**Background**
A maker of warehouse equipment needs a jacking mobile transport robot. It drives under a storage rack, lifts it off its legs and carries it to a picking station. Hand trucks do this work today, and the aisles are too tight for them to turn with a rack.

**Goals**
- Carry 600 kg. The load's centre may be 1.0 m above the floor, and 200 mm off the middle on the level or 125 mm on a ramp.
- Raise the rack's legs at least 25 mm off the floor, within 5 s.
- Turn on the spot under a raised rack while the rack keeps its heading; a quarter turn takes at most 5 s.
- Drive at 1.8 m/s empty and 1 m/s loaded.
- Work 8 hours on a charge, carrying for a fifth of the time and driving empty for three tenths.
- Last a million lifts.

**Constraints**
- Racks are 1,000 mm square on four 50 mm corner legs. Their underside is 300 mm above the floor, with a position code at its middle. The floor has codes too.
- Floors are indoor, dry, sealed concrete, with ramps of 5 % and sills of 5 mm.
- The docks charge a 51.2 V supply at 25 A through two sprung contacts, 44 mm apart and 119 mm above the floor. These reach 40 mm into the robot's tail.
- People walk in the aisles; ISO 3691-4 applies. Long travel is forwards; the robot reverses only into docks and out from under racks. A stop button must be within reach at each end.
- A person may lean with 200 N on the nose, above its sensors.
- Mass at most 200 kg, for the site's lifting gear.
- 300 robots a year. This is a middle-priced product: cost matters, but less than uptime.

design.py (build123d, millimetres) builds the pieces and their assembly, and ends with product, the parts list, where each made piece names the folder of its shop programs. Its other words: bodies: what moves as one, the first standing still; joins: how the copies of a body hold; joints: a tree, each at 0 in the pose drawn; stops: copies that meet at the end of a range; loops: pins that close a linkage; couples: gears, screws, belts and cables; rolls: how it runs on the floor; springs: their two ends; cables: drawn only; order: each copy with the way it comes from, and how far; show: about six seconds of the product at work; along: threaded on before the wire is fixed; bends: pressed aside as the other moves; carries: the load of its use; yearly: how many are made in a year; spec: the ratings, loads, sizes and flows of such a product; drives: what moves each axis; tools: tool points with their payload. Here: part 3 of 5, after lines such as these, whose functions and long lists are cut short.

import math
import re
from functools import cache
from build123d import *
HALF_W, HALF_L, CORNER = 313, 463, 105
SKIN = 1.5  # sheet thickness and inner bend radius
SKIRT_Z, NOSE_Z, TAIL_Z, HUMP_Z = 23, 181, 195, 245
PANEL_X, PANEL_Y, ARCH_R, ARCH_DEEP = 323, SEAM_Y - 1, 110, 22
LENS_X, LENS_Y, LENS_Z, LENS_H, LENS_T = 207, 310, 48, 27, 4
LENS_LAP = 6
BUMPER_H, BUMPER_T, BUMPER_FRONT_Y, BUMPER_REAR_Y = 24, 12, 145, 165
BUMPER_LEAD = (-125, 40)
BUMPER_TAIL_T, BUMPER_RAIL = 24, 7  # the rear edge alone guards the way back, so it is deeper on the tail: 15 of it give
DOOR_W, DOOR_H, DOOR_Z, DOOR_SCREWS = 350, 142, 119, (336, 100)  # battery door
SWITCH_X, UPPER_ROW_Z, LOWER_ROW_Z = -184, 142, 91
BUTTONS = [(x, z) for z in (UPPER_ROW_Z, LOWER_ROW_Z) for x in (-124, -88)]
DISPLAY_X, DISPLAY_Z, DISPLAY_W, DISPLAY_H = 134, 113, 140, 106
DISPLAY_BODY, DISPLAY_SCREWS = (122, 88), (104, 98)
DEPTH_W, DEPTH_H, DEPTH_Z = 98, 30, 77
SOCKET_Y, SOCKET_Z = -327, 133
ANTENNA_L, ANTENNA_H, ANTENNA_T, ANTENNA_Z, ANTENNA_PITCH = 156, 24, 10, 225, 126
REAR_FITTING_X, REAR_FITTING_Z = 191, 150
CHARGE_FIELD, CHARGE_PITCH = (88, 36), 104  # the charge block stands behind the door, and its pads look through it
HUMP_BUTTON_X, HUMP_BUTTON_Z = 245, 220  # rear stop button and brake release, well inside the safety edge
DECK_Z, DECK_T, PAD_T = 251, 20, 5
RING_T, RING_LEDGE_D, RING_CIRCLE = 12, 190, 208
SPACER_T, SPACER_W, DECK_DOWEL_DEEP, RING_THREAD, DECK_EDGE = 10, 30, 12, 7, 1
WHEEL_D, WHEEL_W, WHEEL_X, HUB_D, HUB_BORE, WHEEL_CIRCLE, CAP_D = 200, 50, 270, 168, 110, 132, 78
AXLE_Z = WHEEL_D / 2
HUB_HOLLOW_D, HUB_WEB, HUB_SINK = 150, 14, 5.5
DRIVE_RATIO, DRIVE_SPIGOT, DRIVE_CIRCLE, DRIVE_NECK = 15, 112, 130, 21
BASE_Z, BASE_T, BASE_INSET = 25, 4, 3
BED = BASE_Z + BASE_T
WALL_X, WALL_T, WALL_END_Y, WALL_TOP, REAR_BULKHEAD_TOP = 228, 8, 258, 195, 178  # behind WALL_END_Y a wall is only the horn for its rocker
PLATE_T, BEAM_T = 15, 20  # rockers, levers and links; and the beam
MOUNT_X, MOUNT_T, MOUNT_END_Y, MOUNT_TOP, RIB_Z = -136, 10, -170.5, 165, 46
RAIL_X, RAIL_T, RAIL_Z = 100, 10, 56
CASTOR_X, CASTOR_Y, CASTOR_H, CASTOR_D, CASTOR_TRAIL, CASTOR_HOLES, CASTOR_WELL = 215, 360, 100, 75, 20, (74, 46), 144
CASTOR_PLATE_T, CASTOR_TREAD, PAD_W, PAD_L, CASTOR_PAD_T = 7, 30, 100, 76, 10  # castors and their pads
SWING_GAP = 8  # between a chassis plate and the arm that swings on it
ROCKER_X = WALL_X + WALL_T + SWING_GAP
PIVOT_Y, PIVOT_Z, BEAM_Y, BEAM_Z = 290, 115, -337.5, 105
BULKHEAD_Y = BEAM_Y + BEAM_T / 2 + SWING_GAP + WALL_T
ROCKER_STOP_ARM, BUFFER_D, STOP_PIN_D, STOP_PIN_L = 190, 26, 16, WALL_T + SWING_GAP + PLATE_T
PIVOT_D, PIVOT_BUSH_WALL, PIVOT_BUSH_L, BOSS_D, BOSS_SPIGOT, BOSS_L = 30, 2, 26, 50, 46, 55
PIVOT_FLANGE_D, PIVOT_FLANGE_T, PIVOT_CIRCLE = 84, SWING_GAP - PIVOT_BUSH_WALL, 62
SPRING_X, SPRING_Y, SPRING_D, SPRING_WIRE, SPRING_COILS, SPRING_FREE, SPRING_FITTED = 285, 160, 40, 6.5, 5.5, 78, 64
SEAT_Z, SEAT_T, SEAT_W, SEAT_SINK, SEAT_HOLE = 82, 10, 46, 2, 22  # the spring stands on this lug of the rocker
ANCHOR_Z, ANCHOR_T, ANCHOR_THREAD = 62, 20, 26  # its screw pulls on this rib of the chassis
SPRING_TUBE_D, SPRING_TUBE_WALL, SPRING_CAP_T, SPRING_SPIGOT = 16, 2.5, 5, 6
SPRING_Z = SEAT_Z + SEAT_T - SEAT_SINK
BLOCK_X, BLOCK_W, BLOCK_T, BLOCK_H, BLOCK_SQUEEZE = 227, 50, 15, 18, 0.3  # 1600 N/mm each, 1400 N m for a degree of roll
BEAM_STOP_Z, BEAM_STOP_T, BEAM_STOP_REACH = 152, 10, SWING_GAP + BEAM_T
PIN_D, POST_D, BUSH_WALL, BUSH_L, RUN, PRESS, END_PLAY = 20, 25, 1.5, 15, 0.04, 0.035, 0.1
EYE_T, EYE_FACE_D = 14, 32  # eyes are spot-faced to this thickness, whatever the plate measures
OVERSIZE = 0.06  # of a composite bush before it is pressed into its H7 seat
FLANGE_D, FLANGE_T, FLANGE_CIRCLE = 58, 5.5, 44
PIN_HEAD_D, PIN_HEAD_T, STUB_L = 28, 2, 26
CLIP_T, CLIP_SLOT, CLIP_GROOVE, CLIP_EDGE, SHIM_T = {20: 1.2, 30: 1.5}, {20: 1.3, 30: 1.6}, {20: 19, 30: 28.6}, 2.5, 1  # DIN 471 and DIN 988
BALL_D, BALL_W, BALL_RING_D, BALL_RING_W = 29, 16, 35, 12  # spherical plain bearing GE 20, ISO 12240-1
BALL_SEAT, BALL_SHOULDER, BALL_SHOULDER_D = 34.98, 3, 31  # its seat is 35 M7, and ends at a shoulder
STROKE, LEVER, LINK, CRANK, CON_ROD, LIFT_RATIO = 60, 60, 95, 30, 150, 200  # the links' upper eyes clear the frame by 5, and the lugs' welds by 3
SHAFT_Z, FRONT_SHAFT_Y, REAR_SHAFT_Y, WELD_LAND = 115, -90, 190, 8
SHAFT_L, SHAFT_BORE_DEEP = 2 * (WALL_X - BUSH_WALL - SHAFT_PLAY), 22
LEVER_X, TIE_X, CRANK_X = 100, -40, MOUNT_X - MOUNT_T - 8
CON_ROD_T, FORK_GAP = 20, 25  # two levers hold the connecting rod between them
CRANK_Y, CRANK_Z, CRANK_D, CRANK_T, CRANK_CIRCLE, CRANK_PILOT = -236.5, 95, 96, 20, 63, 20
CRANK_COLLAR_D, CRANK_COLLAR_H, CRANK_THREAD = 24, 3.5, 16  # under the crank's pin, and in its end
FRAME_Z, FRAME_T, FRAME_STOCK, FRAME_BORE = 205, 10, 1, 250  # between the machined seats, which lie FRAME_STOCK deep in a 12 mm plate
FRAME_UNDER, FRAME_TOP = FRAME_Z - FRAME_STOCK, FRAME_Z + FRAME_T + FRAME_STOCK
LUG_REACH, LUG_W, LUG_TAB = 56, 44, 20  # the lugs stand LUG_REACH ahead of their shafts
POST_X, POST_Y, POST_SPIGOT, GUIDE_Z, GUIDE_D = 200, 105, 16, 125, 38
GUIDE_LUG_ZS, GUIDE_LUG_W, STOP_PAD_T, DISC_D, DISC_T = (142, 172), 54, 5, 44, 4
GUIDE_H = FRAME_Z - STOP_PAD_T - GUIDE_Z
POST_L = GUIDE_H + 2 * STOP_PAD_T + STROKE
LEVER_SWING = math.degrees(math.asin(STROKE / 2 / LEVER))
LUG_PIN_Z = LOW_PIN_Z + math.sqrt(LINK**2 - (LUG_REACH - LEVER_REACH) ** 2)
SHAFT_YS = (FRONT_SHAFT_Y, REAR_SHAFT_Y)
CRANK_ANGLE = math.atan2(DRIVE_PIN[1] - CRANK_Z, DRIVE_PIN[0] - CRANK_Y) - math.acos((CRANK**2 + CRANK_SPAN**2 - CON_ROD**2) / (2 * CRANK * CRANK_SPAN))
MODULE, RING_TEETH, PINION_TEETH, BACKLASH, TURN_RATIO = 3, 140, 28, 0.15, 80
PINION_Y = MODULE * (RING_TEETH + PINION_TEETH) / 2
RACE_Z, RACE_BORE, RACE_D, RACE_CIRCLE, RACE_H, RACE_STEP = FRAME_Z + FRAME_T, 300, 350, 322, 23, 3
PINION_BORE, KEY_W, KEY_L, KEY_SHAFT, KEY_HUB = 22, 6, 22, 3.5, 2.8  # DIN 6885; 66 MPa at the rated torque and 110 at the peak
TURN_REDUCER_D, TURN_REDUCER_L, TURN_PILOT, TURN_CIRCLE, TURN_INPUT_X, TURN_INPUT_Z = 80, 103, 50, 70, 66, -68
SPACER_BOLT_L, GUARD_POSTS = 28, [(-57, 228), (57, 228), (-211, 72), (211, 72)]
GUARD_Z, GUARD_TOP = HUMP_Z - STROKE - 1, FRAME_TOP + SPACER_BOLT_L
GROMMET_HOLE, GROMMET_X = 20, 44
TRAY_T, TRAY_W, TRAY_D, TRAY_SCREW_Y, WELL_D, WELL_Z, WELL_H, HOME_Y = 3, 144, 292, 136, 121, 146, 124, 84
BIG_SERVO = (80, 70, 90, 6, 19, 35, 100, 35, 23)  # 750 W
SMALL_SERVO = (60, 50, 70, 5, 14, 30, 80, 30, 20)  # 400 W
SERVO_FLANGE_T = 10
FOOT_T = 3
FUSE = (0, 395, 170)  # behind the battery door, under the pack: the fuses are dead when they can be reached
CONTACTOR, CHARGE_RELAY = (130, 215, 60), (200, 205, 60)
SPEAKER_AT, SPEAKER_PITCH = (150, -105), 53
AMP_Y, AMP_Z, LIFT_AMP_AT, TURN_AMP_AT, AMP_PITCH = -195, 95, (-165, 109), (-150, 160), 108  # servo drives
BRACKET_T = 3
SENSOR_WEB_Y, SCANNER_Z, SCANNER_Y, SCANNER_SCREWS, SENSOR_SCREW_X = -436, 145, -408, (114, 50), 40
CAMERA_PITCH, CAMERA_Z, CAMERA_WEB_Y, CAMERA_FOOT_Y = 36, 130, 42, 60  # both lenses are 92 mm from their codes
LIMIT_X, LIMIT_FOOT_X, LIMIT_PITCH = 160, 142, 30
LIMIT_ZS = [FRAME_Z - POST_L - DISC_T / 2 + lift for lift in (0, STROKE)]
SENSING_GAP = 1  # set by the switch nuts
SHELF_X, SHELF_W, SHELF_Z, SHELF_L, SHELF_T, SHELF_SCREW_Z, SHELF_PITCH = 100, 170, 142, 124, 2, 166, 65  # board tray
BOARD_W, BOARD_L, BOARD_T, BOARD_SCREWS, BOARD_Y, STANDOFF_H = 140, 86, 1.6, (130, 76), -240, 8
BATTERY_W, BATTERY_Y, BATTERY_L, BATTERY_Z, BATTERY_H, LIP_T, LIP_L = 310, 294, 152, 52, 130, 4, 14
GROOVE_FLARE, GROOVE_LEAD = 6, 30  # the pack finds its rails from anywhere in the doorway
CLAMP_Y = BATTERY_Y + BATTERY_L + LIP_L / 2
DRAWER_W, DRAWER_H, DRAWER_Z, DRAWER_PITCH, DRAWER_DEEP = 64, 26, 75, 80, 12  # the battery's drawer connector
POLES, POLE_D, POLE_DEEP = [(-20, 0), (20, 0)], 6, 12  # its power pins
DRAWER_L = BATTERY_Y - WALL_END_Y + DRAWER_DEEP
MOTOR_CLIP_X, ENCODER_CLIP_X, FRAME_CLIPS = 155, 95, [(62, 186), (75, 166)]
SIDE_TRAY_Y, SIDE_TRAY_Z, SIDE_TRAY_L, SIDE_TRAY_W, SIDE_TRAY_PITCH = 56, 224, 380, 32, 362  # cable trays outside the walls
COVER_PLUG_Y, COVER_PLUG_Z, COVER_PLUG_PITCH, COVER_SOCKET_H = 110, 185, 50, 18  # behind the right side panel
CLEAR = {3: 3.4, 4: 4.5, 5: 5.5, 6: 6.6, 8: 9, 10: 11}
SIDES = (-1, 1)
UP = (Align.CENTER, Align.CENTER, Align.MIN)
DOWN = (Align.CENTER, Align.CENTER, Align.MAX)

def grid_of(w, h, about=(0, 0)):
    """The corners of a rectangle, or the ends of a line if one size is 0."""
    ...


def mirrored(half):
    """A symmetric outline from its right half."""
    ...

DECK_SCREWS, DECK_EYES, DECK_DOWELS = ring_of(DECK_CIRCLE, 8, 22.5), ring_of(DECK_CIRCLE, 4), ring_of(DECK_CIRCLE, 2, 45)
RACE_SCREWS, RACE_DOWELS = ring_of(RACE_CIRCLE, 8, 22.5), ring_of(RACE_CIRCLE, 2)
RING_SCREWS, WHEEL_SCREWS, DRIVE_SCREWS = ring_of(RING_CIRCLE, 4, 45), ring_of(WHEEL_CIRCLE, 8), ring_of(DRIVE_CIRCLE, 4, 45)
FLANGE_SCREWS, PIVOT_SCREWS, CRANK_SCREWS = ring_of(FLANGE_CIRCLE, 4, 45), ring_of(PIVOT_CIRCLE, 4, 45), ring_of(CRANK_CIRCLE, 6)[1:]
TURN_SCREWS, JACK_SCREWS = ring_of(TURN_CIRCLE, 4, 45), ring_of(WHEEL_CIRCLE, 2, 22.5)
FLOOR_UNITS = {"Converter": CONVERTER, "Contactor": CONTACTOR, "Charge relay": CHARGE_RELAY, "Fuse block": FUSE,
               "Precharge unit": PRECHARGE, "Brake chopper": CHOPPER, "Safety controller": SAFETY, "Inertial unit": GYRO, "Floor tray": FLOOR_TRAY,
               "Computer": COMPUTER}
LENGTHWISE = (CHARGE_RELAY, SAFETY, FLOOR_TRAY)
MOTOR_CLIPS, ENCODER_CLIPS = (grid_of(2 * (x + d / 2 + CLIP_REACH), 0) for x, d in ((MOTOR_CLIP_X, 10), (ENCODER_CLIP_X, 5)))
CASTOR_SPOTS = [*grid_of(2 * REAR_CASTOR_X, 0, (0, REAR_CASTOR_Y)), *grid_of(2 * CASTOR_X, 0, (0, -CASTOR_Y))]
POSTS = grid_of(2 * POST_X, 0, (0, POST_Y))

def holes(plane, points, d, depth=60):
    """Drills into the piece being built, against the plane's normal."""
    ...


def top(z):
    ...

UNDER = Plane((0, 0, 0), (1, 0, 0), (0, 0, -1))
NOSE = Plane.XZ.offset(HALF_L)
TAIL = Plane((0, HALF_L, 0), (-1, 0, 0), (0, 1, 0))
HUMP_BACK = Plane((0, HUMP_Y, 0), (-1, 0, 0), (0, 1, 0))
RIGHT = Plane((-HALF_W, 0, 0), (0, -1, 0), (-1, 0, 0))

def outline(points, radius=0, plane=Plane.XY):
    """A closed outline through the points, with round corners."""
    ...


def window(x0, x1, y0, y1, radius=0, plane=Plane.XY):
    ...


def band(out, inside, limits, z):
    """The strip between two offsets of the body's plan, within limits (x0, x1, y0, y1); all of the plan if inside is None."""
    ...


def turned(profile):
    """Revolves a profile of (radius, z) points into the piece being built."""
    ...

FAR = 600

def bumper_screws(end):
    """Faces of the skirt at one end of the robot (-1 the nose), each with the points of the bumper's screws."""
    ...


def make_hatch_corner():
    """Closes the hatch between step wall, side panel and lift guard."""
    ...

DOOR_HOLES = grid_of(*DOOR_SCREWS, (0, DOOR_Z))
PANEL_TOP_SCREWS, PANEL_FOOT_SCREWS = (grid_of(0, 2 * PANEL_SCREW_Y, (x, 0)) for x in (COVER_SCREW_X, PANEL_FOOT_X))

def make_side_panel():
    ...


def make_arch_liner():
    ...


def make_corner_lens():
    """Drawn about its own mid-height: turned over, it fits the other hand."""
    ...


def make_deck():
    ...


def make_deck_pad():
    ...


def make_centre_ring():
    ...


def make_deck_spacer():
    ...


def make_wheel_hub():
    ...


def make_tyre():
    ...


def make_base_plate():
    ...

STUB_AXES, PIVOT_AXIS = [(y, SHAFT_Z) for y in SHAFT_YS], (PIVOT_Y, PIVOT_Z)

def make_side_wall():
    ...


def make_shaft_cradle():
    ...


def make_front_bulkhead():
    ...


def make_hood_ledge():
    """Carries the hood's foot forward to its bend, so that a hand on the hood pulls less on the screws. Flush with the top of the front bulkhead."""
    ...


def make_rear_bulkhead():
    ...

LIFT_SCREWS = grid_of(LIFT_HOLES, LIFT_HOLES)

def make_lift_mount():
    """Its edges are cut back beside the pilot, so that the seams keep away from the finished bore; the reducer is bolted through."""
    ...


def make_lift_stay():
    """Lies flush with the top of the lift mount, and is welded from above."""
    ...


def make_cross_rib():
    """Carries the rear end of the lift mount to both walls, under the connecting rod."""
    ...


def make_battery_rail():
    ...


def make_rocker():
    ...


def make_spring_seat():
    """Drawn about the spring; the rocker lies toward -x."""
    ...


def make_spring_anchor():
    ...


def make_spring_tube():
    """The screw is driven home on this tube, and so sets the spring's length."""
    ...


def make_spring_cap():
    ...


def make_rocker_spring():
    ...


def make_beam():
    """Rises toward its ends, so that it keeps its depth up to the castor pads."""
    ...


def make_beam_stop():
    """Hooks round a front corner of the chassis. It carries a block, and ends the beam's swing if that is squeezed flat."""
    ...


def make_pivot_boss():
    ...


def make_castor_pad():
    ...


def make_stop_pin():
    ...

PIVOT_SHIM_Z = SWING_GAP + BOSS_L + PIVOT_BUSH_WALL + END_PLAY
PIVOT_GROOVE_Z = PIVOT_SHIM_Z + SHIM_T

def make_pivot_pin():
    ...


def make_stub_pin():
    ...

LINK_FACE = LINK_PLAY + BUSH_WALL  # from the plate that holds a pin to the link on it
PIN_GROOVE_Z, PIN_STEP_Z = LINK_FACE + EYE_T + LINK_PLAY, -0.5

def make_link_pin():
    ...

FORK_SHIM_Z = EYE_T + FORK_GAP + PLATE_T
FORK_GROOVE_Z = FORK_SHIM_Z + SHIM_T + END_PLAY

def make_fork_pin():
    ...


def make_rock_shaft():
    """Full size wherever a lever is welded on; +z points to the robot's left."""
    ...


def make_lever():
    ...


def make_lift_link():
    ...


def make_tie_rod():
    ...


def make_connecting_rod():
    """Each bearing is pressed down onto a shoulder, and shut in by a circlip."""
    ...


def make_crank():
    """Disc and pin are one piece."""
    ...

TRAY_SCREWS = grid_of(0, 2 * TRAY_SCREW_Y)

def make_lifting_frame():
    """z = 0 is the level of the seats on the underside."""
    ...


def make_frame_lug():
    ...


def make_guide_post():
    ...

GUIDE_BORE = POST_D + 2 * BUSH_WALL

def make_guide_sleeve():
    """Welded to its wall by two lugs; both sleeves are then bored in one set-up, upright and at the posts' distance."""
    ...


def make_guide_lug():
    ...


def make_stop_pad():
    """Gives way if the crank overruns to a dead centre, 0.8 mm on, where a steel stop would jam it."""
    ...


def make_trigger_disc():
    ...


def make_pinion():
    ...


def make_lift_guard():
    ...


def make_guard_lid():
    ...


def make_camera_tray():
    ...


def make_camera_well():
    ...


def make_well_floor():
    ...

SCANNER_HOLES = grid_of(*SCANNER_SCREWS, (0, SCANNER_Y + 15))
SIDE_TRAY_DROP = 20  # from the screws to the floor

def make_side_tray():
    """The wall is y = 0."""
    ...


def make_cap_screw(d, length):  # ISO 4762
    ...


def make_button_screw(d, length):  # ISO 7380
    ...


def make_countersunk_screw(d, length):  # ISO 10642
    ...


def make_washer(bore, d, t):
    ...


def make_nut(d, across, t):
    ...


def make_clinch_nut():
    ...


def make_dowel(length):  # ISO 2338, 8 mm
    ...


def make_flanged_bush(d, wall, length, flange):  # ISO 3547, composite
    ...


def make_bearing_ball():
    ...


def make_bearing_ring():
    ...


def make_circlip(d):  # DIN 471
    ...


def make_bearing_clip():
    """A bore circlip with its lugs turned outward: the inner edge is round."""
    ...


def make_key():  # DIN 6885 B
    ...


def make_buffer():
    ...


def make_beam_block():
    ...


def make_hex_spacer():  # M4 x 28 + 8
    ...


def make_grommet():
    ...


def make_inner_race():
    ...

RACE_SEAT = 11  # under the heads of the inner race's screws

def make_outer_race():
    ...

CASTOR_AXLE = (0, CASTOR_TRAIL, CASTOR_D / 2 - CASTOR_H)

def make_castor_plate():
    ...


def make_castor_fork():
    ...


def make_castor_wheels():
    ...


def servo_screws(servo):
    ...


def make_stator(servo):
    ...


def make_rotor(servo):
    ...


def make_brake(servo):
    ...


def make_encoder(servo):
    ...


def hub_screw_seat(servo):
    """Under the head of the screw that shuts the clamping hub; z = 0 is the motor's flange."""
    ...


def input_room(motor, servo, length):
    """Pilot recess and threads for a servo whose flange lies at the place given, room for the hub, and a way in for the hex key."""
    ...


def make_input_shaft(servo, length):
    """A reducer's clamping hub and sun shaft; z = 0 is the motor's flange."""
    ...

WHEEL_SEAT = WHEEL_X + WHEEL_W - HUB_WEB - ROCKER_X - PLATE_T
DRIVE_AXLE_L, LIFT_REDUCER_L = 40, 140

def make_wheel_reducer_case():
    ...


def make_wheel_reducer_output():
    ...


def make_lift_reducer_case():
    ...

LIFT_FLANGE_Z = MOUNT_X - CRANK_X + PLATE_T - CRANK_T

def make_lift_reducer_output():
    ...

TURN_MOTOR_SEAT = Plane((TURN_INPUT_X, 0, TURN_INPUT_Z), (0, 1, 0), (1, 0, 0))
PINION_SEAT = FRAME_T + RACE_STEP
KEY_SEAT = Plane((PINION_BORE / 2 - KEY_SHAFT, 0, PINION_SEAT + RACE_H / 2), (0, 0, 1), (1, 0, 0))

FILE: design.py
def make_turn_reducer_case():
    with BuildPart() as case:
        Cylinder(TURN_REDUCER_D / 2, TURN_REDUCER_L, align=DOWN)
        extrude(window(-30.5, 30.5, -30.5, 30.5, 4, TURN_MOTOR_SEAT), -44)
        Cylinder(TURN_PILOT / 2 - 0.02, 5, align=UP)
        holes(top(0), TURN_SCREWS, 6, 12)
        holes(top(5), [(0, 0)], 30.1, 85.1)
        input_room(TURN_MOTOR_SEAT.location * Rot(0, 180, 0), SMALL_SERVO, TURN_INPUT_X - 14)
    return case.part


def make_turn_reducer_output():
    r, end = PINION_BORE / 2 - 0.01, PINION_SEAT + RACE_H - 0.5
    with BuildPart() as output:
        turned([(0, -80), (15, -80), (15, PINION_SEAT), (r, PINION_SEAT), (r, end - 0.5), (r - 0.5, end), (0, end)])
        with BuildSketch(KEY_SEAT):
            Rectangle(KEY_L, KEY_W)
        extrude(amount=KEY_W, mode=Mode.SUBTRACT)
        holes(top(end), [(0, 0)], 6, 16)
    return output.part


# ==== Bought: electrics
def make_module(pitch, w, l, h, plugs=0, rows=(1,), fins=0, ports=()):
    """A cased unit on a foot plate with a screw hole at each end of x; rows of plugs and fins on top, and sunk ports in its ends."""
    with BuildPart() as unit:
        extrude(window(-pitch / 2 - 5, pitch / 2 + 5, -l / 2, l / 2, 2), FOOT_T)
        extrude(window(-w / 2, w / 2, -l / 2, l / 2, 2), h)
        holes(top(FOOT_T), grid_of(pitch, 0), CLEAR[4])
        if plugs:
            with Locations(*[(0, row * (l / 2 - 8), h) for row in rows]), GridLocations(w / plugs, 0, plugs, 1):
                Box(w / plugs - 5, 10, 6, align=UP)
        if fins:
            with Locations((0, -10, h)), GridLocations(w / fins, 0, fins, 1):
                Box(w / fins / 2, l - 20, 5, align=DOWN, mode=Mode.SUBTRACT)
        if ports:
            with Locations(*[(side * w / 2, *port) for side in SIDES for port in ports]):
                Box(2, 15, 12, mode=Mode.SUBTRACT)
    return unit.part


def make_fuse_block():
    """Flat, with a cap over each of its nine fuses; the terminals lie along its front."""
    with BuildPart() as block:
        add(make_module(FUSE[2], FUSE[2] - 12, 70, 17))
        with Locations((0, 5, 17)), GridLocations(17, 0, 9, 1):
            Box(13, 44, 2, align=UP)
    return block.part


def make_cover_socket():
    with BuildPart() as socket:
        add(make_module(COVER_PLUG_PITCH, 38, 24, COVER_SOCKET_H))
        extrude(window(-16, 16, -9, 9, 2, top(COVER_SOCKET_H)), -9, mode=Mode.SUBTRACT)
        extrude(window(8, 11, 8, 9, plane=top(COVER_SOCKET_H)), -9)  # key
    return socket.part


def make_cover_plug():
    with BuildPart() as plug:
        extrude(window(-15.9, 15.9, -8.9, 8.9, 2), -8.5)
        extrude(window(7.9, 11.1, 7.9, 9), -8.5, mode=Mode.SUBTRACT)
        extrude(window(-19, 19, -12, 12, 3), 22)
    return plug.part


def make_tie_mount():
    with BuildPart() as mount:
        extrude(window(-9.5, 9.5, -9.5, 9.5, 2), 1.5)
        extrude(window(-4, 4, -4, 4), 4)
        extrude(window(-5, 5, -2.5, 2.5, plane=top(1.5)), 1.5, mode=Mode.SUBTRACT)  # eye for the tie
    return mount.part


def make_contactor():
    with BuildPart() as unit:
        with BuildSketch():
            SlotOverall(CONTACTOR[2] + 12, 22)
        extrude(amount=FOOT_T)
        Cylinder(20, 46, align=UP)
        with Locations((-9, 0, 46), (9, 0, 46)):
            Cylinder(4, 7, align=UP)  # terminals
        holes(top(FOOT_T), grid_of(CONTACTOR[2], 0), CLEAR[4])
    return unit.part


def make_speaker():
    with BuildPart() as speaker:
        extrude(window(-33, 33, -33, 33, 6), FOOT_T)
        turned([(0, 0), (30, 0), (30, 5), (22, 19), (22, 33), (0, 33)])
        Cone(27, 8, 13, align=UP, mode=Mode.SUBTRACT)
        holes(top(FOOT_T), grid_of(SPEAKER_PITCH, SPEAKER_PITCH), CLEAR[4])
    return speaker.part


def make_battery():
    with BuildPart() as pack:
        extrude(window(-BATTERY_W / 2, BATTERY_W / 2, 0, BATTERY_L, 5), BATTERY_H)
        lips = RAIL_Z - BATTERY_Z
        extrude(window(-RAIL_X - 18, RAIL_X + 18, -10, BATTERY_L + LIP_L, 2, top(lips)), LIP_T)
        with Locations((0, BATTERY_L / 2, 0)), GridLocations(2 * RAIL_X, 0, 2, 1):  # grooves that ride on the rails
            Box(RAIL_T + 2, BATTERY_L, lips, align=UP, mode=Mode.SUBTRACT)
        for side in SIDES:
            mouth = mirrored([(RAIL_T / 2 + 1 + GROOVE_FLARE, 0), (RAIL_T / 2 + 1, GROOVE_LEAD)])
            extrude(outline([(side * RAIL_X + x, y) for x, y in mouth]), lips, dir=(0, 0, 1), mode=Mode.SUBTRACT)
        holes(top(lips + LIP_T), grid_of(2 * RAIL_X, 0, (0, CLAMP_Y - BATTERY_Y)), CLEAR[5])
        face = Plane((0, BATTERY_L, 0), (-1, 0, 0), (0, 1, 0))
        extrude(window(-55, 55, 86, 112, 8, face), -26, mode=Mode.SUBTRACT)  # grip
        extrude(window(-55, 55, 86, 124, 8, face.offset(-4)), -22, mode=Mode.SUBTRACT)  # the fingers hook behind a lip
        z = DRAWER_Z - BATTERY_Z  # the pack's half of the drawer connector
        extrude(window(-DRAWER_W / 2 - 0.5, DRAWER_W / 2 + 0.5, z - DRAWER_H / 2 - 0.5, z + DRAWER_H / 2 + 0.5, 4, Plane.XZ),
                -DRAWER_DEEP - 1, mode=Mode.SUBTRACT)
        holes(Plane.XZ, [(x, z) for x, _ in POLES], POLE_D, DRAWER_DEEP + POLE_DEEP + 2)
    return pack.part


def make_battery_socket():
    with BuildPart() as socket:
        extrude(window(-DRAWER_PITCH / 2 - 7, DRAWER_PITCH / 2 + 7, -DRAWER_H / 2, DRAWER_H / 2, 4), FOOT_T)
        extrude(window(-DRAWER_W / 2, DRAWER_W / 2, -DRAWER_H / 2, DRAWER_H / 2, 4), DRAWER_L)
        chamfer(socket.edges().group_by(Axis.Z)[-1], 3)
        holes(top(FOOT_T), grid_of(DRAWER_PITCH, 0), CLEAR[4])
        for pole in POLES:
            add(make_power_pin().moved(Pos(*pole)), mode=Mode.SUBTRACT)
    return socket.part


def make_power_pin():
    r, end = POLE_D / 2, DRAWER_L + POLE_DEEP
    with BuildPart() as pin:
        turned([(0, 0), (r, 0), (r, 10), (r + 1, 10), (r + 1, 14), (r, 14), (r, end - 1.5), (r - 1.5, end), (0, end)])  # the collar is moulded in
    return pin.part


def make_code_camera():
    with BuildPart() as camera:
        extrude(window(-26, 26, -26, 26, 5), 26)
        turned([(0, 26), (22, 26), (22, 30), (11, 30), (11, 38), (8, 38), (8, 36), (0, 37)])  # ring light and lens
        holes(UNDER, grid_of(CAMERA_PITCH, 0), 4, 8)
    return camera.part


def make_depth_camera():
    with BuildPart() as camera:
        extrude(window(-DEPTH_W / 2, DEPTH_W / 2, -DEPTH_H / 2, DEPTH_H / 2, 3), HALF_L + SENSOR_WEB_Y + 4)
        chamfer(camera.edges().group_by(Axis.Z)[-1], 1.5)
        holes(UNDER, grid_of(2 * SENSOR_SCREW_X, 0), 4, 8)
    return camera.part


SCANNER_BODY_H = 33


def make_scanner_body():
    with BuildPart() as scanner:
        extrude(window(-51, 51, -51, 51, 5), SCANNER_BODY_H)
        extrude(window(-SCANNER_SCREWS[0] / 2 - 5, SCANNER_SCREWS[0] / 2 + 5, -18, 48, 3), FOOT_T)
        extrude(window(-20, 20, 51, 62, 2, top(4)), 24)  # system plug
        extrude(window(-20, 20, 10, 27, 2, Plane.XZ.offset(51)), -1, mode=Mode.SUBTRACT)  # status display
        holes(top(FOOT_T), [(x, y - SCANNER_Y) for x, y in SCANNER_HOLES], CLEAR[4])
    return scanner.part


def make_scanner_optics():
    with BuildPart() as optics:
        extrude(window(-51, 51, -51, 51, 5), 3)
        turned([(0, 3), (40, 3), (37, 7), (38, 30), (45, 40), (45, 45), (43, 47), (0, 47)])
    return optics.part


def make_display():
    with BuildPart() as display:
        extrude(window(-DISPLAY_W / 2, DISPLAY_W / 2, -DISPLAY_H / 2, DISPLAY_H / 2, 2), 5)
        extrude(window(-DISPLAY_W / 2 + 5, DISPLAY_W / 2 - 5, -DISPLAY_H / 2 + 5, DISPLAY_H / 2 - 5, plane=top(5)), -0.3, mode=Mode.SUBTRACT)
        extrude(window(-DISPLAY_BODY[0] / 2, DISPLAY_BODY[0] / 2, -DISPLAY_BODY[1] / 2, DISPLAY_BODY[1] / 2, 2), -28)
        holes(UNDER, grid_of(*DISPLAY_SCREWS), 3, 4.2)
    return display.part


def make_antenna():
    with BuildPart() as antenna:
        with BuildSketch():
            RectangleRounded(ANTENNA_L, ANTENNA_H, 10)
        extrude(amount=ANTENNA_T)
        fillet(antenna.edges().group_by(Axis.Z)[-1], 3)
        holes(top(ANTENNA_T), grid_of(ANTENNA_PITCH, 0), CLEAR[4])
        holes(top(ANTENNA_T), grid_of(ANTENNA_PITCH, 0), 8.5, 4)
        Cylinder(4, 8, align=DOWN)  # coaxial plug
    return antenna.part


def bumper(end, start, deep):
    """deep: how far it stands out at the robot's end; at the sides it is BUMPER_T."""
    with BuildPart() as strip:
        with BuildSketch(top(SKIRT_Z)):
            RectangleRounded(2 * (HALF_W + BUMPER_T), 2 * (HALF_L + deep), CORNER + BUMPER_T)
        extrude(amount=BUMPER_H)
        fillet(strip.edges().filter_by(Plane.XY), BUMPER_T - 2)
        extrude(band(0, None, (-FAR, FAR, -FAR, FAR), SKIRT_Z), BUMPER_H, mode=Mode.SUBTRACT)
        split(bisect_by=Plane((0, end * start, 0), z_dir=(0, end, 0)))
        for plane, points in bumper_screws(end):
            holes(plane.offset(BUMPER_RAIL), points, 4, BUMPER_RAIL)
        with Locations((TAIL if end > 0 else NOSE).location * Pos(*BUMPER_LEAD)):
            Cylinder(3.6, 4, align=DOWN)  # moulded relief of the lead
    return strip.part


def make_front_bumper():
    return bumper(-1, BUMPER_FRONT_Y, BUMPER_T)


def make_rear_bumper():
    return bumper(1, BUMPER_REAR_Y, BUMPER_TAIL_T)


def make_light_strip():
    with BuildPart() as strip:
        extrude(band(0, -3, (LENS_X + LENS_LAP + 3, FAR, LENS_Y + LENS_LAP + 3, FAR), 0), 5, both=True)
    return strip.part


BARREL_D, BARREL_L = 22, 14  # IEC 60947-5-1


def make_panel_body(d, h, deep):
    """Bezel and threaded barrel of a 22 mm panel fitting; the panel's front is z = 0."""
    r = BARREL_D / 2
    with BuildPart() as body:
        turned([(0, -deep), (r - 1, -deep), (r - 1, -BARREL_L), (r, -BARREL_L), (r, 0), (d / 2, 0), (d / 2, h - 0.8),
                (d / 2 - 0.8, h), (8.05, h), (8.05, -3), (9.05, -3), (9.05, -8), (0, -8)])
    return body.part


def make_button_cap():
    with BuildPart() as cap:
        turned([(0, -5), (9, -5), (9, -3), (8, -3), (8, 2), (12.5, 2), (12.5, 3), (11, 4.2), (0, 4.6)])
    return cap.part


def make_stop_head():
    with BuildPart() as head:
        turned([(0, -4), (9, -4), (9, -3), (8, -3), (8, 16), (17, 16), (17, 21), (15, 23.5), (9, 25), (0, 25.5)])
    return head.part

def make_switch_knob():
    with BuildPart() as knob:
        turned([(0, -8), (9, -8), (9, -3.1), (8, -3.1), (8, 6.1), (18, 6.1), (18, 14), (16, 16), (0, 16)])
        extrude(window(-5, 5, -14, 29, 4, top(10)), 15)  # handle
    return knob.part


def make_flush_fitting():
    r = BARREL_D / 2
    with BuildPart() as body:
        turned([(0, -30), (r - 1, -30), (r - 1, -BARREL_L), (r, -BARREL_L), (r, 0), (12.5, 0), (12.5, 1), (9.5, 1.5), (9.5, 0.5), (0, 0.5)])
    return body.part


def make_proximity_switch():
    with BuildPart() as switch:
        turned([(0, -52), (3.2, -52), (3.2, -47), (4, -47), (4, -0.4), (3.6, 0), (0, 0)])
    return switch.part


CHARGE_POLES, CHARGE_PAD_Z = grid_of(44, 0), -1.5  # the pads stand 1 out of the door, 21 behind the safety edge's face


def make_charge_block():
    """z = 0 is the inside of the door."""
    with BuildPart() as block:
        extrude(window(-CHARGE_PITCH / 2 - 7, CHARGE_PITCH / 2 + 7, -22, 22, 5), -6)
        with BuildSketch():
            RectangleRounded(*CHARGE_FIELD, 3.5)
        extrude(amount=SKIN)
        extrude(window(-26, 26, -7, 7, 3), -14)
        holes(top(0), grid_of(CHARGE_PITCH, 0), 4, 6)
        for x, _ in CHARGE_POLES:
            add(make_charge_pad().moved(Pos(x, 0, CHARGE_PAD_Z)), mode=Mode.SUBTRACT)
    return block.part


def make_charge_pad():
    with BuildPart() as pad:
        extrude(window(-15, 15, -12, 12, 3), 4)
        extrude(window(-17, 17, -14, 14, 3), 1)  # the rim is moulded in
    return pad.part


# ==== Places
X, Y, Z = Vector(1, 0, 0), Vector(0, 1, 0), Vector(0, 0, 1)
FLIP = Rot(180, 0, 0)


def at(origin, z=Z, x=X):
    return Plane(origin, x, z).location


def on(place, points, z=0, under=False):
    """Places for fasteners at the points of a piece, heads up at height z, or heads down."""
    return [place * Pos(*p, z) * (FLIP if under else Pos()) for p in points]


def along(degrees):
    """A direction in the robot's side view, from +y toward +z."""
    return Vector(0, math.cos(math.radians(degrees)), math.sin(math.radians(degrees)))


def link_place(first, second):
    """A link on two pins, its bushes' flanges toward their plates."""
    return at((first * Pos(0, 0, LINK_FACE + PLATE_T)).position, -Plane(first).z_dir, second.position - first.position)


def on_wall(side, y, z):
    """On the outer face of a side wall, z outward."""
    return at((side * (WALL_X + WALL_T), y, z), side * X, side * Y)


def on_face(way, level, points):
    """Places on a face that looks along an axis; the points give the other two coordinates."""
    axis = [abs(c) for c in way].index(1)
    return [at((*p[:axis], level, *p[axis:]), way, X if axis else Y) for p in points]


CASTORS = [Pos(x, y, CASTOR_H) for x, y in CASTOR_SPOTS]
PIVOTS = [*[on_wall(side, PIVOT_Y, PIVOT_Z) for side in SIDES], at((0, BULKHEAD_Y - WALL_T, BEAM_Z), -Y)]
BUFFERS = [on_wall(side, PIVOT_Y - ROCKER_STOP_ARM, PIVOT_Z) for side in SIDES]
SPRINGS = [at((side * SPRING_X, SPRING_Y, SPRING_Z), Z, side * X) for side in SIDES]
DRIVES = [at((side * (ROCKER_X + PLATE_T), 0, AXLE_Z), side * X, side * Y) for side in SIDES]
WHEELS = [at((side * WHEEL_X, 0, AXLE_Z), side * X, Z) * Rot(0, 0, 135) for side in SIDES]
LIFT_UNIT = at((MOUNT_X, CRANK_Y, CRANK_Z), -X, Z)
TURN_UNIT = Pos(0, PINION_Y, FRAME_Z)
BIG_MOTORS = [*[p * Pos(0, 0, -DRIVE_NECK) for p in DRIVES], LIFT_UNIT * Pos(0, 0, -LIFT_REDUCER_L)]
TURN_MOTOR = TURN_UNIT * TURN_MOTOR_SEAT.location * Rot(0, 180, 0)
TURN_SHAFT = TURN_UNIT * Rot(0, 0, 180 / PINION_TEETH)
CRANK_PLACE = at((MOUNT_X - LIFT_FLANGE_Z, CRANK_Y, CRANK_Z), -X, along(math.degrees(CRANK_ANGLE)))
STUBS = [on_wall(side, *axis) for axis in STUB_AXES for side in SIDES]
LIFT_LEVERS = [at((side * LEVER_X, y, SHAFT_Z), side * X, along(180 + LEVER_SWING)) for y in SHAFT_YS for side in SIDES]
TIE_LEVERS = [at((TIE_X, y, SHAFT_Z), -X, along(270 + LEVER_SWING)) for y in SHAFT_YS]
FORK_LEVERS = [at((x, FRONT_SHAFT_Y, SHAFT_Z), -X, along(270 + LEVER_SWING)) for x in (CRANK_X, CRANK_X - PLATE_T - FORK_GAP)]
LUGS = [at((side * LEVER_X, y - LUG_REACH, LUG_PIN_Z), side * X, Z) for y in SHAFT_YS for side in SIDES]
PINS = [*[p * Pos(LEVER, 0, PLATE_T) for p in LIFT_LEVERS + TIE_LEVERS], *[p * Pos(0, 0, PLATE_T) for p in LUGS]]
FORK_PIN = FORK_LEVERS[0] * Pos(LEVER, 0, PLATE_T - EYE_T)
ROD_ENDS = [p * Pos(0, 0, CRANK_COLLAR_H + BALL_W / 2) for p in (CRANK_PLACE * Pos(CRANK, 0, CRANK_T), FORK_LEVERS[0] * Pos(LEVER, 0, PLATE_T))]
GUIDES = [at((side * POST_X, POST_Y, GUIDE_Z), Z, side * X) for side in SIDES]
SIDE_TRAYS = [Pos(side * (WALL_X + WALL_T), SIDE_TRAY_Y, SIDE_TRAY_Z - SIDE_TRAY_DROP) * Rot(0, 0, 90 * side) for side in SIDES]
COVER_SOCKETS = [on_wall(-1, end * COVER_PLUG_Y, COVER_PLUG_Z) for end in SIDES]
BASE_CLIPS = [Pos(x, y, BED) * Rot(0, 0, 180 * (x < 0)) for x, y in MOTOR_CLIPS + ENCODER_CLIPS]
HUNG_CLIPS = [Pos(*p, FRAME_UNDER - SPACER_BOLT_L) * Rot(0, 0, -90) * FLIP for p in FRAME_CLIPS]
DRAWER = at((0, WALL_END_Y, DRAWER_Z), Y, -X)
RACES, TRAY, WELL = Pos(0, 0, RACE_Z), Pos(0, 0, FRAME_TOP), Pos(0, 0, WELL_Z)
DECK = Pos(0, 0, DECK_Z)
CENTRE_RING = DECK * Pos(0, 0, DECK_T - RING_T)
AMPS = [*[on_wall(side, AMP_Y, AMP_Z) for side in SIDES], at((WALL_X, *LIFT_AMP_AT), -X, Z), at((TURN_AMP_AT[0], WALL_END_Y, TURN_AMP_AT[1]), Y, -X)]
UNITS = {name: Pos(x, y, BED) * Rot(0, 0, 90 * ((x, y, pitch) in LENGTHWISE)) for name, (x, y, pitch) in FLOOR_UNITS.items()}
BOARD = Pos(SHELF_X, BOARD_Y, SHELF_Z + STANDOFF_H)
CAMERAS = [Pos(0, 0, CAMERA_Z) * FLIP, WELL * Rot(0, 0, 90)]
DEPTH_CAMERA = at((0, SENSOR_WEB_Y, DEPTH_Z), -Y)
SENSORS = [*[at((POST_X - DISC_D / 2 - SENSING_GAP, POST_Y, z), X, Y) for z in LIMIT_ZS], CENTRE_RING * Pos(0, HOME_Y, -4 - SENSING_GAP)]
SENSOR_NUTS = [*[at((x, POST_Y, z), X, Y) for z in LIMIT_ZS for x in (LIMIT_X, LIMIT_X - BRACKET_T - 3)], *[TRAY * Pos(0, HOME_Y, z) for z in (TRAY_T, -3)]]
PANELS = [Rot(0, 0, 180), Pos()]
ANTENNAS = [p * at((PANEL_X, 0, ANTENNA_Z), X, Y) for p in PANELS]
LENSES = [Pos(0, 0, LENS_Z + LENS_H / 2) * Rot(*turn) for turn in ((0, 0, 180), (180, 0, 0), (0, 180, 0), (0, 0, 0))]
PUSH_BUTTONS = [*on(NOSE.location, BUTTONS), HUMP_BACK.location * Pos(HUMP_BUTTON_X, HUMP_BUTTON_Z)]  # the fifth releases the wheel brakes
STOPS = [NOSE.location * Pos(SWITCH_X, LOWER_ROW_Z), HUMP_BACK.location * Pos(-HUMP_BUTTON_X, HUMP_BUTTON_Z)]
CHARGE_SOCKET = TAIL.location * Pos(REAR_FITTING_X, REAR_FITTING_Z)
MAIN_SWITCH = NOSE.location * Pos(SWITCH_X, UPPER_ROW_Z)
SOCKET = RIGHT.location * Pos(-SOCKET_Y, SOCKET_Z)
REAR_SENSOR = TAIL.location * Pos(-REAR_FITTING_X, REAR_FITTING_Z)
DISPLAY = NOSE.location * Pos(DISPLAY_X, DISPLAY_Z)
DOOR = TAIL.location * Pos(0, DOOR_Z)
CLINCH_NUTS = [*on(TAIL.location, DOOR_HOLES, -SKIN, True), *[s for p in ANTENNAS for s in on(p, grid_of(ANTENNA_PITCH, 0), -SKIN, True)],
               *on(Pos(), SCANNER_HOLES, SCANNER_Z - BRACKET_T, True), *[s for p in PANELS for s in on(p, PANEL_FOOT_SCREWS, BASE_Z - SKIN, True)]]
TIES = [  # tie mounts for the looms: the piece, the way its face looks, the level of that face, and the points on it
    ("Base plate-1", Z, BED, [(-295, -190), (-290, -290), (-298, -345), (-270, -125), (-230, -110), (-210, -35), (-210, 60), (-200, -444), (-165, 120),
        (-185, 275), (-140, 295), (-130, -135), (-120, -335), (-120, -75), (-120, 115), (-50, -135), (-40, 285), (-20, -290), (10, 275), (55, -290),
        (55, -190), (55, 285), (100, -135), (105, 175), (120, -335), (125, 5), (140, 445), (145, 320), (200, -130), (205, 290), (285, -140)]),
    ("Side wall-1", X, -WALL_X, [(-150, 165), (-115, 210), (-115, 175), (-60, 175), (150, 150), (175, 55), (245, 210)]),
    ("Side wall-1", -X, -WALL_X - WALL_T, [(-250, 150), (-140, 150), (-35, 180)]),
    ("Side wall-2", X, WALL_X + WALL_T, [(-250, 168)]),
    ("Rear bulkhead-1", Y, WALL_END_Y, [(-215, 105)]),
    ("Rear bulkhead-1", -Y, WALL_END_Y - WALL_T, [(-65, 95), (40, 70), (110, 70)]),
    ("Front skirt-1", Y, SKIN - HALF_L, [(-160, 120)]),
    ("Front skirt-1", X, SKIN - HALF_W, [(-280, 140), (-175, 150)]),
    ("Front top-1", -Z, NOSE_Z - SKIN, [(-280, -225), (-280, -155), (-290, -340), (-280, -400), (-265, -250), (-200, -335), (-195, -400), (-125, -410),
        (-120, -340), (-75, -335), (75, -335), (250, -335)]),
    ("Rear skirt-1", X, SKIN - HALF_W, [(215, 190), (315, 190)]),
    ("Rear skirt-1", -X, HALF_W - SKIN, [(335, 170)]),
    ("Rear top-1", -Z, TAIL_Z - SKIN, [(-280, 350), (-185, 350), (155, 350), (160, 445), (200, 350)]),
    ("Hump lid-1", -Z, HUMP_Z - SKIN, [(-185, 320), (-35, 320), (110, 310)]),
]
TIE_MOUNTS = [place for _, *face in TIES for place in on_face(*face)]
TIE_FACES = [(host, way) for host, way, _, points in TIES for _ in points]

if __name__ == "__main__":
    side_wall, battery_rail, rocker, castor_pad = make_side_wall(), make_battery_rail(), make_rocker(), make_castor_pad()
    spring_seat, spring_anchor, spring_tube, spring_cap = make_spring_seat(), make_spring_anchor(), make_spring_tube(), make_spring_cap()
    rocker_spring, beam_stop, beam_block, bearing_clip = make_rocker_spring(), make_beam_stop(), make_beam_block(), make_bearing_clip()
    castor_plate, castor_fork, castor_wheels = make_castor_plate(), make_castor_fork(), make_castor_wheels()
    pivot_pin, stub_pin, link_pin, buffer = make_pivot_pin(), make_stub_pin(), make_link_pin(), make_buffer()
    pivot_bush, pin_bush = make_flanged_bush(PIVOT_D, PIVOT_BUSH_WALL, PIVOT_BUSH_L, 42), make_flanged_bush(PIN_D, BUSH_WALL, BUSH_L, 30)
    pivot_boss, pivot_clip, pin_clip, shaft_cradle = make_pivot_boss(), make_circlip(PIVOT_D), make_circlip(PIN_D), make_shaft_cradle()
    bearing_ball, bearing_ring, hatch_corner, side_tray = make_bearing_ball(), make_bearing_ring(), make_hatch_corner(), make_side_tray()
    cover_socket, cover_plug, tie_mount = make_cover_socket(), make_cover_plug(), make_tie_mount()
    wheel_hub, tyre, wheel_reducer_case, wheel_reducer_output = make_wheel_hub(), make_tyre(), make_wheel_reducer_case(), make_wheel_reducer_output()
    rock_shaft, lever, lift_link, frame_lug = make_rock_shaft(), make_lever(), make_lift_link(), make_frame_lug()
    guide_post, guide_sleeve, trigger_disc = make_guide_post(), make_guide_sleeve(), make_trigger_disc()
    stop_pin, stop_pad, guide_lug, contactor = make_stop_pin(), make_stop_pad(), make_guide_lug(), make_contactor()
    race_dowel, deck_dowel, clinch_nut, charge_pad = make_dowel(20), make_dowel(30), make_clinch_nut(), make_charge_pad()
    servo_drive, code_camera, proximity_switch = make_module(AMP_PITCH, 98, 80, 22, plugs=4, fins=10), make_code_camera(), make_proximity_switch()
    side_panel, arch_liner, antenna, corner_lens, light_strip = make_side_panel(), make_arch_liner(), make_antenna(), make_corner_lens(), make_light_strip()
    button_body, button_cap, stop_body, stop_head = make_panel_body(25, 2, 34), make_button_cap(), make_panel_body(36, 12, 40), make_stop_head()
    assembly = Compound(children=[
        Pos(0, 0, BASE_Z) * make_base_plate(),  # Base plate-1
        *[at((x, 0, 0), X, Y) * side_wall for x in (-WALL_X - WALL_T, WALL_X)],  # Side wall
        at((0, BULKHEAD_Y, 0), -Y) * make_front_bulkhead(),  # Front bulkhead-1
        Pos(0, 0, NOSE_Z - SKIN - WALL_T) * make_hood_ledge(),  # Hood ledge-1
        at((0, WALL_END_Y, 0), -Y) * make_rear_bulkhead(),  # Rear bulkhead-1
        at((MOUNT_X - MOUNT_T, 0, 0), X, Y) * make_lift_mount(),  # Lift mount-1
        Pos(0, 0, MOUNT_TOP - WALL_T) * make_lift_stay(),  # Lift stay-1
        at((0, MOUNT_END_Y + PLATE_T, 0), -Y) * make_cross_rib(),  # Cross rib-1
        *[at((side * RAIL_X - RAIL_T / 2, 0, 0), X, Y) * battery_rail for side in SIDES],  # Battery rail

        *[p * pivot_pin for p in PIVOTS],  # Pivot pin
        *[s * make_countersunk_screw(8, 16) for p in PIVOTS for s in on(p, PIVOT_SCREWS, PIVOT_FLANGE_T)],  # Pivot screw
        *[p * Pos(0, 0, SWING_GAP) * pivot_boss for p in PIVOTS],  # Pivot boss
        *[p * end * pivot_bush for p in PIVOTS for end in (Pos(0, 0, SWING_GAP) * FLIP, Pos(0, 0, SWING_GAP + BOSS_L))],  # Pivot bush
        *[p * Pos(0, 0, PIVOT_SHIM_Z) * make_washer(PIVOT_D, 42, SHIM_T) for p in PIVOTS],  # Pivot shim
        *[p * Pos(0, 0, PIVOT_GROOVE_Z) * pivot_clip for p in PIVOTS],  # Pivot circlip
        *[p * Pos(0, 0, -WALL_T) * stop_pin for p in BUFFERS],  # Stop pin
        *[p * Pos(0, 0, SWING_GAP) * buffer for p in BUFFERS],  # Buffer
        *[at((x, 0, 0), X, Y) * rocker for x in (-ROCKER_X - PLATE_T, ROCKER_X)],  # Rocker
        *[p * Pos(0, 0, SEAT_Z - SPRING_Z) * spring_seat for p in SPRINGS],  # Spring seat
        *[at((0, SPRING_Y + side * ANCHOR_T / 2, 0), -side * Y, side * X) * spring_anchor for side in SIDES],  # Spring anchor
        *[p * Pos(0, 0, ANCHOR_Z - SPRING_Z) * spring_tube for p in SPRINGS],  # Spring tube
        *[p * rocker_spring for p in SPRINGS],  # Rocker spring
        *[p * Pos(0, 0, SPRING_FITTED) * spring_cap for p in SPRINGS],  # Spring cap
        *[p * Pos(0, 0, SPRING_FITTED + SPRING_CAP_T) * make_cap_screw(10, 120) for p in SPRINGS],  # Spring screw
        at((0, BEAM_Y + BEAM_T / 2, 0), -Y) * make_beam(),  # Beam-1
        *[p * beam_stop for p in (Pos(0, 0, BEAM_STOP_Z + BEAM_STOP_T) * Rot(0, 180, 0), Pos(0, 0, BEAM_STOP_Z))],  # Beam stop
        *[Pos(side * BLOCK_X, BEAM_Y, BEAM_STOP_Z) * beam_block for side in SIDES],  # Beam block
        *[p * castor_pad for p in CASTORS],  # Castor pad
        *[p * castor_plate for p in CASTORS],  # Castor plate
        *[p * castor_fork for p in CASTORS],  # Castor fork
        *[p * at(CASTOR_AXLE, X, Y) * castor_wheels for p in CASTORS],  # Castor wheels
        *[s * make_cap_screw(8, 16) for p in CASTORS for s in on(p, grid_of(*CASTOR_HOLES), -CASTOR_PLATE_T, True)],  # Castor screw

        *[p * wheel_reducer_case for p in DRIVES],  # Wheel reducer case
        *[p * make_input_shaft(BIG_SERVO, DRIVE_NECK + DRIVE_AXLE_L - 0.5) for p in BIG_MOTORS[:2]],  # Wheel reducer input
        *[p * Pos(0, 0, WHEEL_W - HUB_WEB - WHEEL_SEAT) * wheel_reducer_output for p in WHEELS],  # Wheel reducer output
        *[s * make_button_screw(8, 25) for p in DRIVES for s in on(p, DRIVE_SCREWS, -PLATE_T, True)],  # Drive screw
        *[p * make_stator(BIG_SERVO) for p in BIG_MOTORS],  # Servo stator
        *[p * make_rotor(BIG_SERVO) for p in BIG_MOTORS],  # Servo rotor
        *[p * make_brake(BIG_SERVO) for p in BIG_MOTORS],  # Servo brake
        *[p * make_encoder(BIG_SERVO) for p in BIG_MOTORS],  # Servo encoder
        *[s * make_cap_screw(6, 20) for p in BIG_MOTORS for s in on(p, servo_screws(BIG_SERVO), -SERVO_FLANGE_T, True)],  # Servo screw
        *[p * wheel_hub for p in WHEELS],  # Wheel hub
        *[p * tyre for p in WHEELS],  # Tyre
        *[s * make_cap_screw(5, 16) for p in WHEELS for s in on(p, WHEEL_SCREWS, WHEEL_W - HUB_SINK)],  # Wheel screw

        LIFT_UNIT * make_lift_reducer_case(),  # Lift reducer case-1
        BIG_MOTORS[2] * make_input_shaft(BIG_SERVO, LIFT_REDUCER_L - 25.5),  # Lift reducer input-1
        CRANK_PLACE * Pos(0, 0, -LIFT_FLANGE_Z) * make_lift_reducer_output(),  # Lift reducer output-1
        *[s * make_cap_screw(8, 30) for s in on(LIFT_UNIT, LIFT_SCREWS, -10, True)],  # Lift reducer screw
        *[s * make_nut(8, 13, 6.8) for s in on(LIFT_UNIT, LIFT_SCREWS, MOUNT_T)],  # Lift reducer nut
        CRANK_PLACE * make_crank(),  # Crank-1
        *[s * make_countersunk_screw(8, 35) for s in on(CRANK_PLACE, CRANK_SCREWS, CRANK_T)],  # Crank screw
        ROD_ENDS[0] * Pos(0, 0, BALL_W / 2) * make_washer(8.4, 24, 2),  # Crank pin washer-1
        ROD_ENDS[0] * Pos(0, 0, BALL_W / 2 + 2) * make_cap_screw(8, 16),  # Crank pin screw-1
        *[at((x, y, SHAFT_Z), X, Y) * shaft_cradle for x in (-WALL_X, WALL_X - WALL_T) for y in SHAFT_YS],  # Shaft cradle
        *[at((0, y, SHAFT_Z), X, Y) * rock_shaft for y in SHAFT_YS],  # Rock shaft
        *[p * stub_pin for p in STUBS],  # Stub pin
        *[s * make_countersunk_screw(5, 12) for p in STUBS for s in on(p, FLANGE_SCREWS, FLANGE_T)],  # Pin screw
        *[at((side * SHAFT_L / 2, y, SHAFT_Z), side * X, Y) * pin_bush for y in SHAFT_YS for side in SIDES],  # Shaft bush
        *[p * lever for p in LIFT_LEVERS + TIE_LEVERS + FORK_LEVERS],  # Lever
        FORK_PIN * make_fork_pin(),  # Fork pin-1
        FORK_PIN * Pos(0, 0, FORK_SHIM_Z) * make_washer(PIN_D, PIN_HEAD_D, SHIM_T),  # Fork shim-1
        *[p * link_pin for p in PINS],  # Link pin
        *[p * Pos(0, 0, LINK_FACE) * FLIP * pin_bush for p in PINS],  # Link bush
        *[p * pin_clip for p in (*[pin * Pos(0, 0, PIN_GROOVE_Z) for pin in PINS], FORK_PIN * Pos(0, 0, FORK_GROOVE_Z))],  # Link circlip
        *[link_place(low, high) * lift_link for low, high in zip(PINS[:4], PINS[6:])],  # Lift link
        link_place(PINS[4], PINS[5]) * make_tie_rod(),  # Tie rod-1
        at(ROD_ENDS[0].position + X * (BALL_RING_W / 2 + BALL_SHOULDER), -X, ROD_ENDS[1].position - ROD_ENDS[0].position) * make_connecting_rod(),  # Connecting rod-1
        *[p * bearing_ring for p in ROD_ENDS],  # Rod bearing ring
        *[p * bearing_ball for p in ROD_ENDS],  # Rod bearing ball
        *[p * Pos(0, 0, BALL_RING_W / 2) * bearing_clip for p in ROD_ENDS],  # Bearing circlip
        Pos(0, 0, FRAME_Z) * make_lifting_frame(),  # Lifting frame-1
        *[p * frame_lug for p in LUGS],  # Frame lug
        Pos(0, 0, GUARD_Z) * make_lift_guard(),  # Lift guard-1
        Pos(0, 0, GUARD_TOP) * make_guard_lid(),  # Guard lid-1
        *[s * make_hex_spacer() for s in on(TRAY, GUARD_POSTS) + on(Pos(), FRAME_CLIPS, FRAME_UNDER, True)],  # Hex spacer
        *[s * make_button_screw(4, 8) for s in on(Pos(), GUARD_POSTS, GUARD_TOP + SKIN)],  # Guard screw
        *[p * guide_sleeve for p in GUIDES],  # Guide sleeve
        *[p * Pos(0, 0, z - GUIDE_Z) * guide_lug for p in GUIDES for z in GUIDE_LUG_ZS],  # Guide lug
        *[p * Pos(0, 0, z) * stop_pad for p in GUIDES for z in (-STOP_PAD_T, GUIDE_H)],  # Stop pad
        *[p * Pos(0, 0, z) * make_washer(POST_D, GUIDE_BORE + OVERSIZE, 25) for p in GUIDES for z in (1, GUIDE_H - 26)],  # Guide bush
        *[Pos(*p, FRAME_Z) * guide_post for p in POSTS],  # Guide post
        *[Pos(*p, FRAME_TOP) * make_washer(8.4, 24, 2) for p in POSTS],  # Post washer
        *[Pos(*p, FRAME_TOP + 2) * make_cap_screw(8, 20) for p in POSTS],  # Post screw
        *[Pos(*p, FRAME_Z - POST_L - DISC_T) * trigger_disc for p in POSTS],  # Trigger disc
        *[s * make_cap_screw(6, 16) for s in on(Pos(), POSTS, FRAME_Z - POST_L - DISC_T, True)],  # Disc screw

        RACES * make_inner_race(),  # Inner race-1
        RACES * make_outer_race(),  # Outer race-1
        *[Pos(*p, FRAME_Z) * race_dowel for p in RACE_DOWELS],  # Race dowel
        *[s * make_cap_screw(8, 20) for s in on(RACES, RACE_SCREWS, RACE_SEAT)],  # Race screw
        TURN_UNIT * make_turn_reducer_case(),  # Turn reducer case-1
        TURN_MOTOR * make_input_shaft(SMALL_SERVO, TURN_INPUT_X - 15.5),  # Turn reducer input-1
        TURN_SHAFT * make_turn_reducer_output(),  # Turn reducer output-1
        *[s * make_countersunk_screw(6, 20) for s in on(TURN_UNIT, TURN_SCREWS, FRAME_T + FRAME_STOCK)],  # Turn reducer screw
        TURN_MOTOR * make_stator(SMALL_SERVO),  # Turn stator-1
        TURN_MOTOR * make_rotor(SMALL_SERVO),  # Turn rotor-1
        TURN_MOTOR * make_brake(SMALL_SERVO),  # Turn brake-1
        TURN_MOTOR * make_encoder(SMALL_SERVO),  # Turn encoder-1
        *[s * make_cap_screw(5, 20) for s in on(TURN_MOTOR, servo_screws(SMALL_SERVO), -SERVO_FLANGE_T, True)],  # Turn motor screw
        *[p * hub_screw_seat(BIG_SERVO if p in BIG_MOTORS else SMALL_SERVO).location * make_cap_screw(4, 14) for p in (*BIG_MOTORS, TURN_MOTOR)],  # Hub screw
        TURN_SHAFT * KEY_SEAT.location * make_key(),  # Pinion key-1

        TURN_SHAFT * Pos(0, 0, PINION_SEAT) * make_pinion(),  # Pinion-1
        TURN_SHAFT * Pos(0, 0, PINION_SEAT + RACE_H) * make_washer(6.6, 32, 2),  # Pinion washer-1
        TURN_SHAFT * Pos(0, 0, PINION_SEAT + RACE_H + 2) * make_cap_screw(6, 16),  # Pinion screw-1
        TRAY * make_camera_tray(),  # Camera tray-1
        WELL * make_camera_well(),  # Camera well-1
        WELL * Pos(0, 0, -TRAY_T) * make_well_floor(),  # Well floor-1
        WELL * Pos(GROMMET_X, 0) * FLIP * make_grommet(),  # Grommet-1
        *[s * make_cap_screw(4, 10) for s in on(TRAY, TRAY_SCREWS, TRAY_T)],  # Tray screw
        *[Pos(*p, DECK_Z - SPACER_T - 10) * deck_dowel for p in DECK_DOWELS],  # Deck dowel
        DECK * Pos(0, 0, -SPACER_T) * make_deck_spacer(),  # Deck spacer-1
        DECK * make_deck(),  # Deck-1
        DECK * Pos(0, 0, DECK_T) * make_deck_pad(),  # Deck pad-1
        *[s * make_countersunk_screw(8, 45) for s in on(DECK, DECK_SCREWS, DECK_T)],  # Deck screw
        CENTRE_RING * make_centre_ring(),  # Centre ring-1
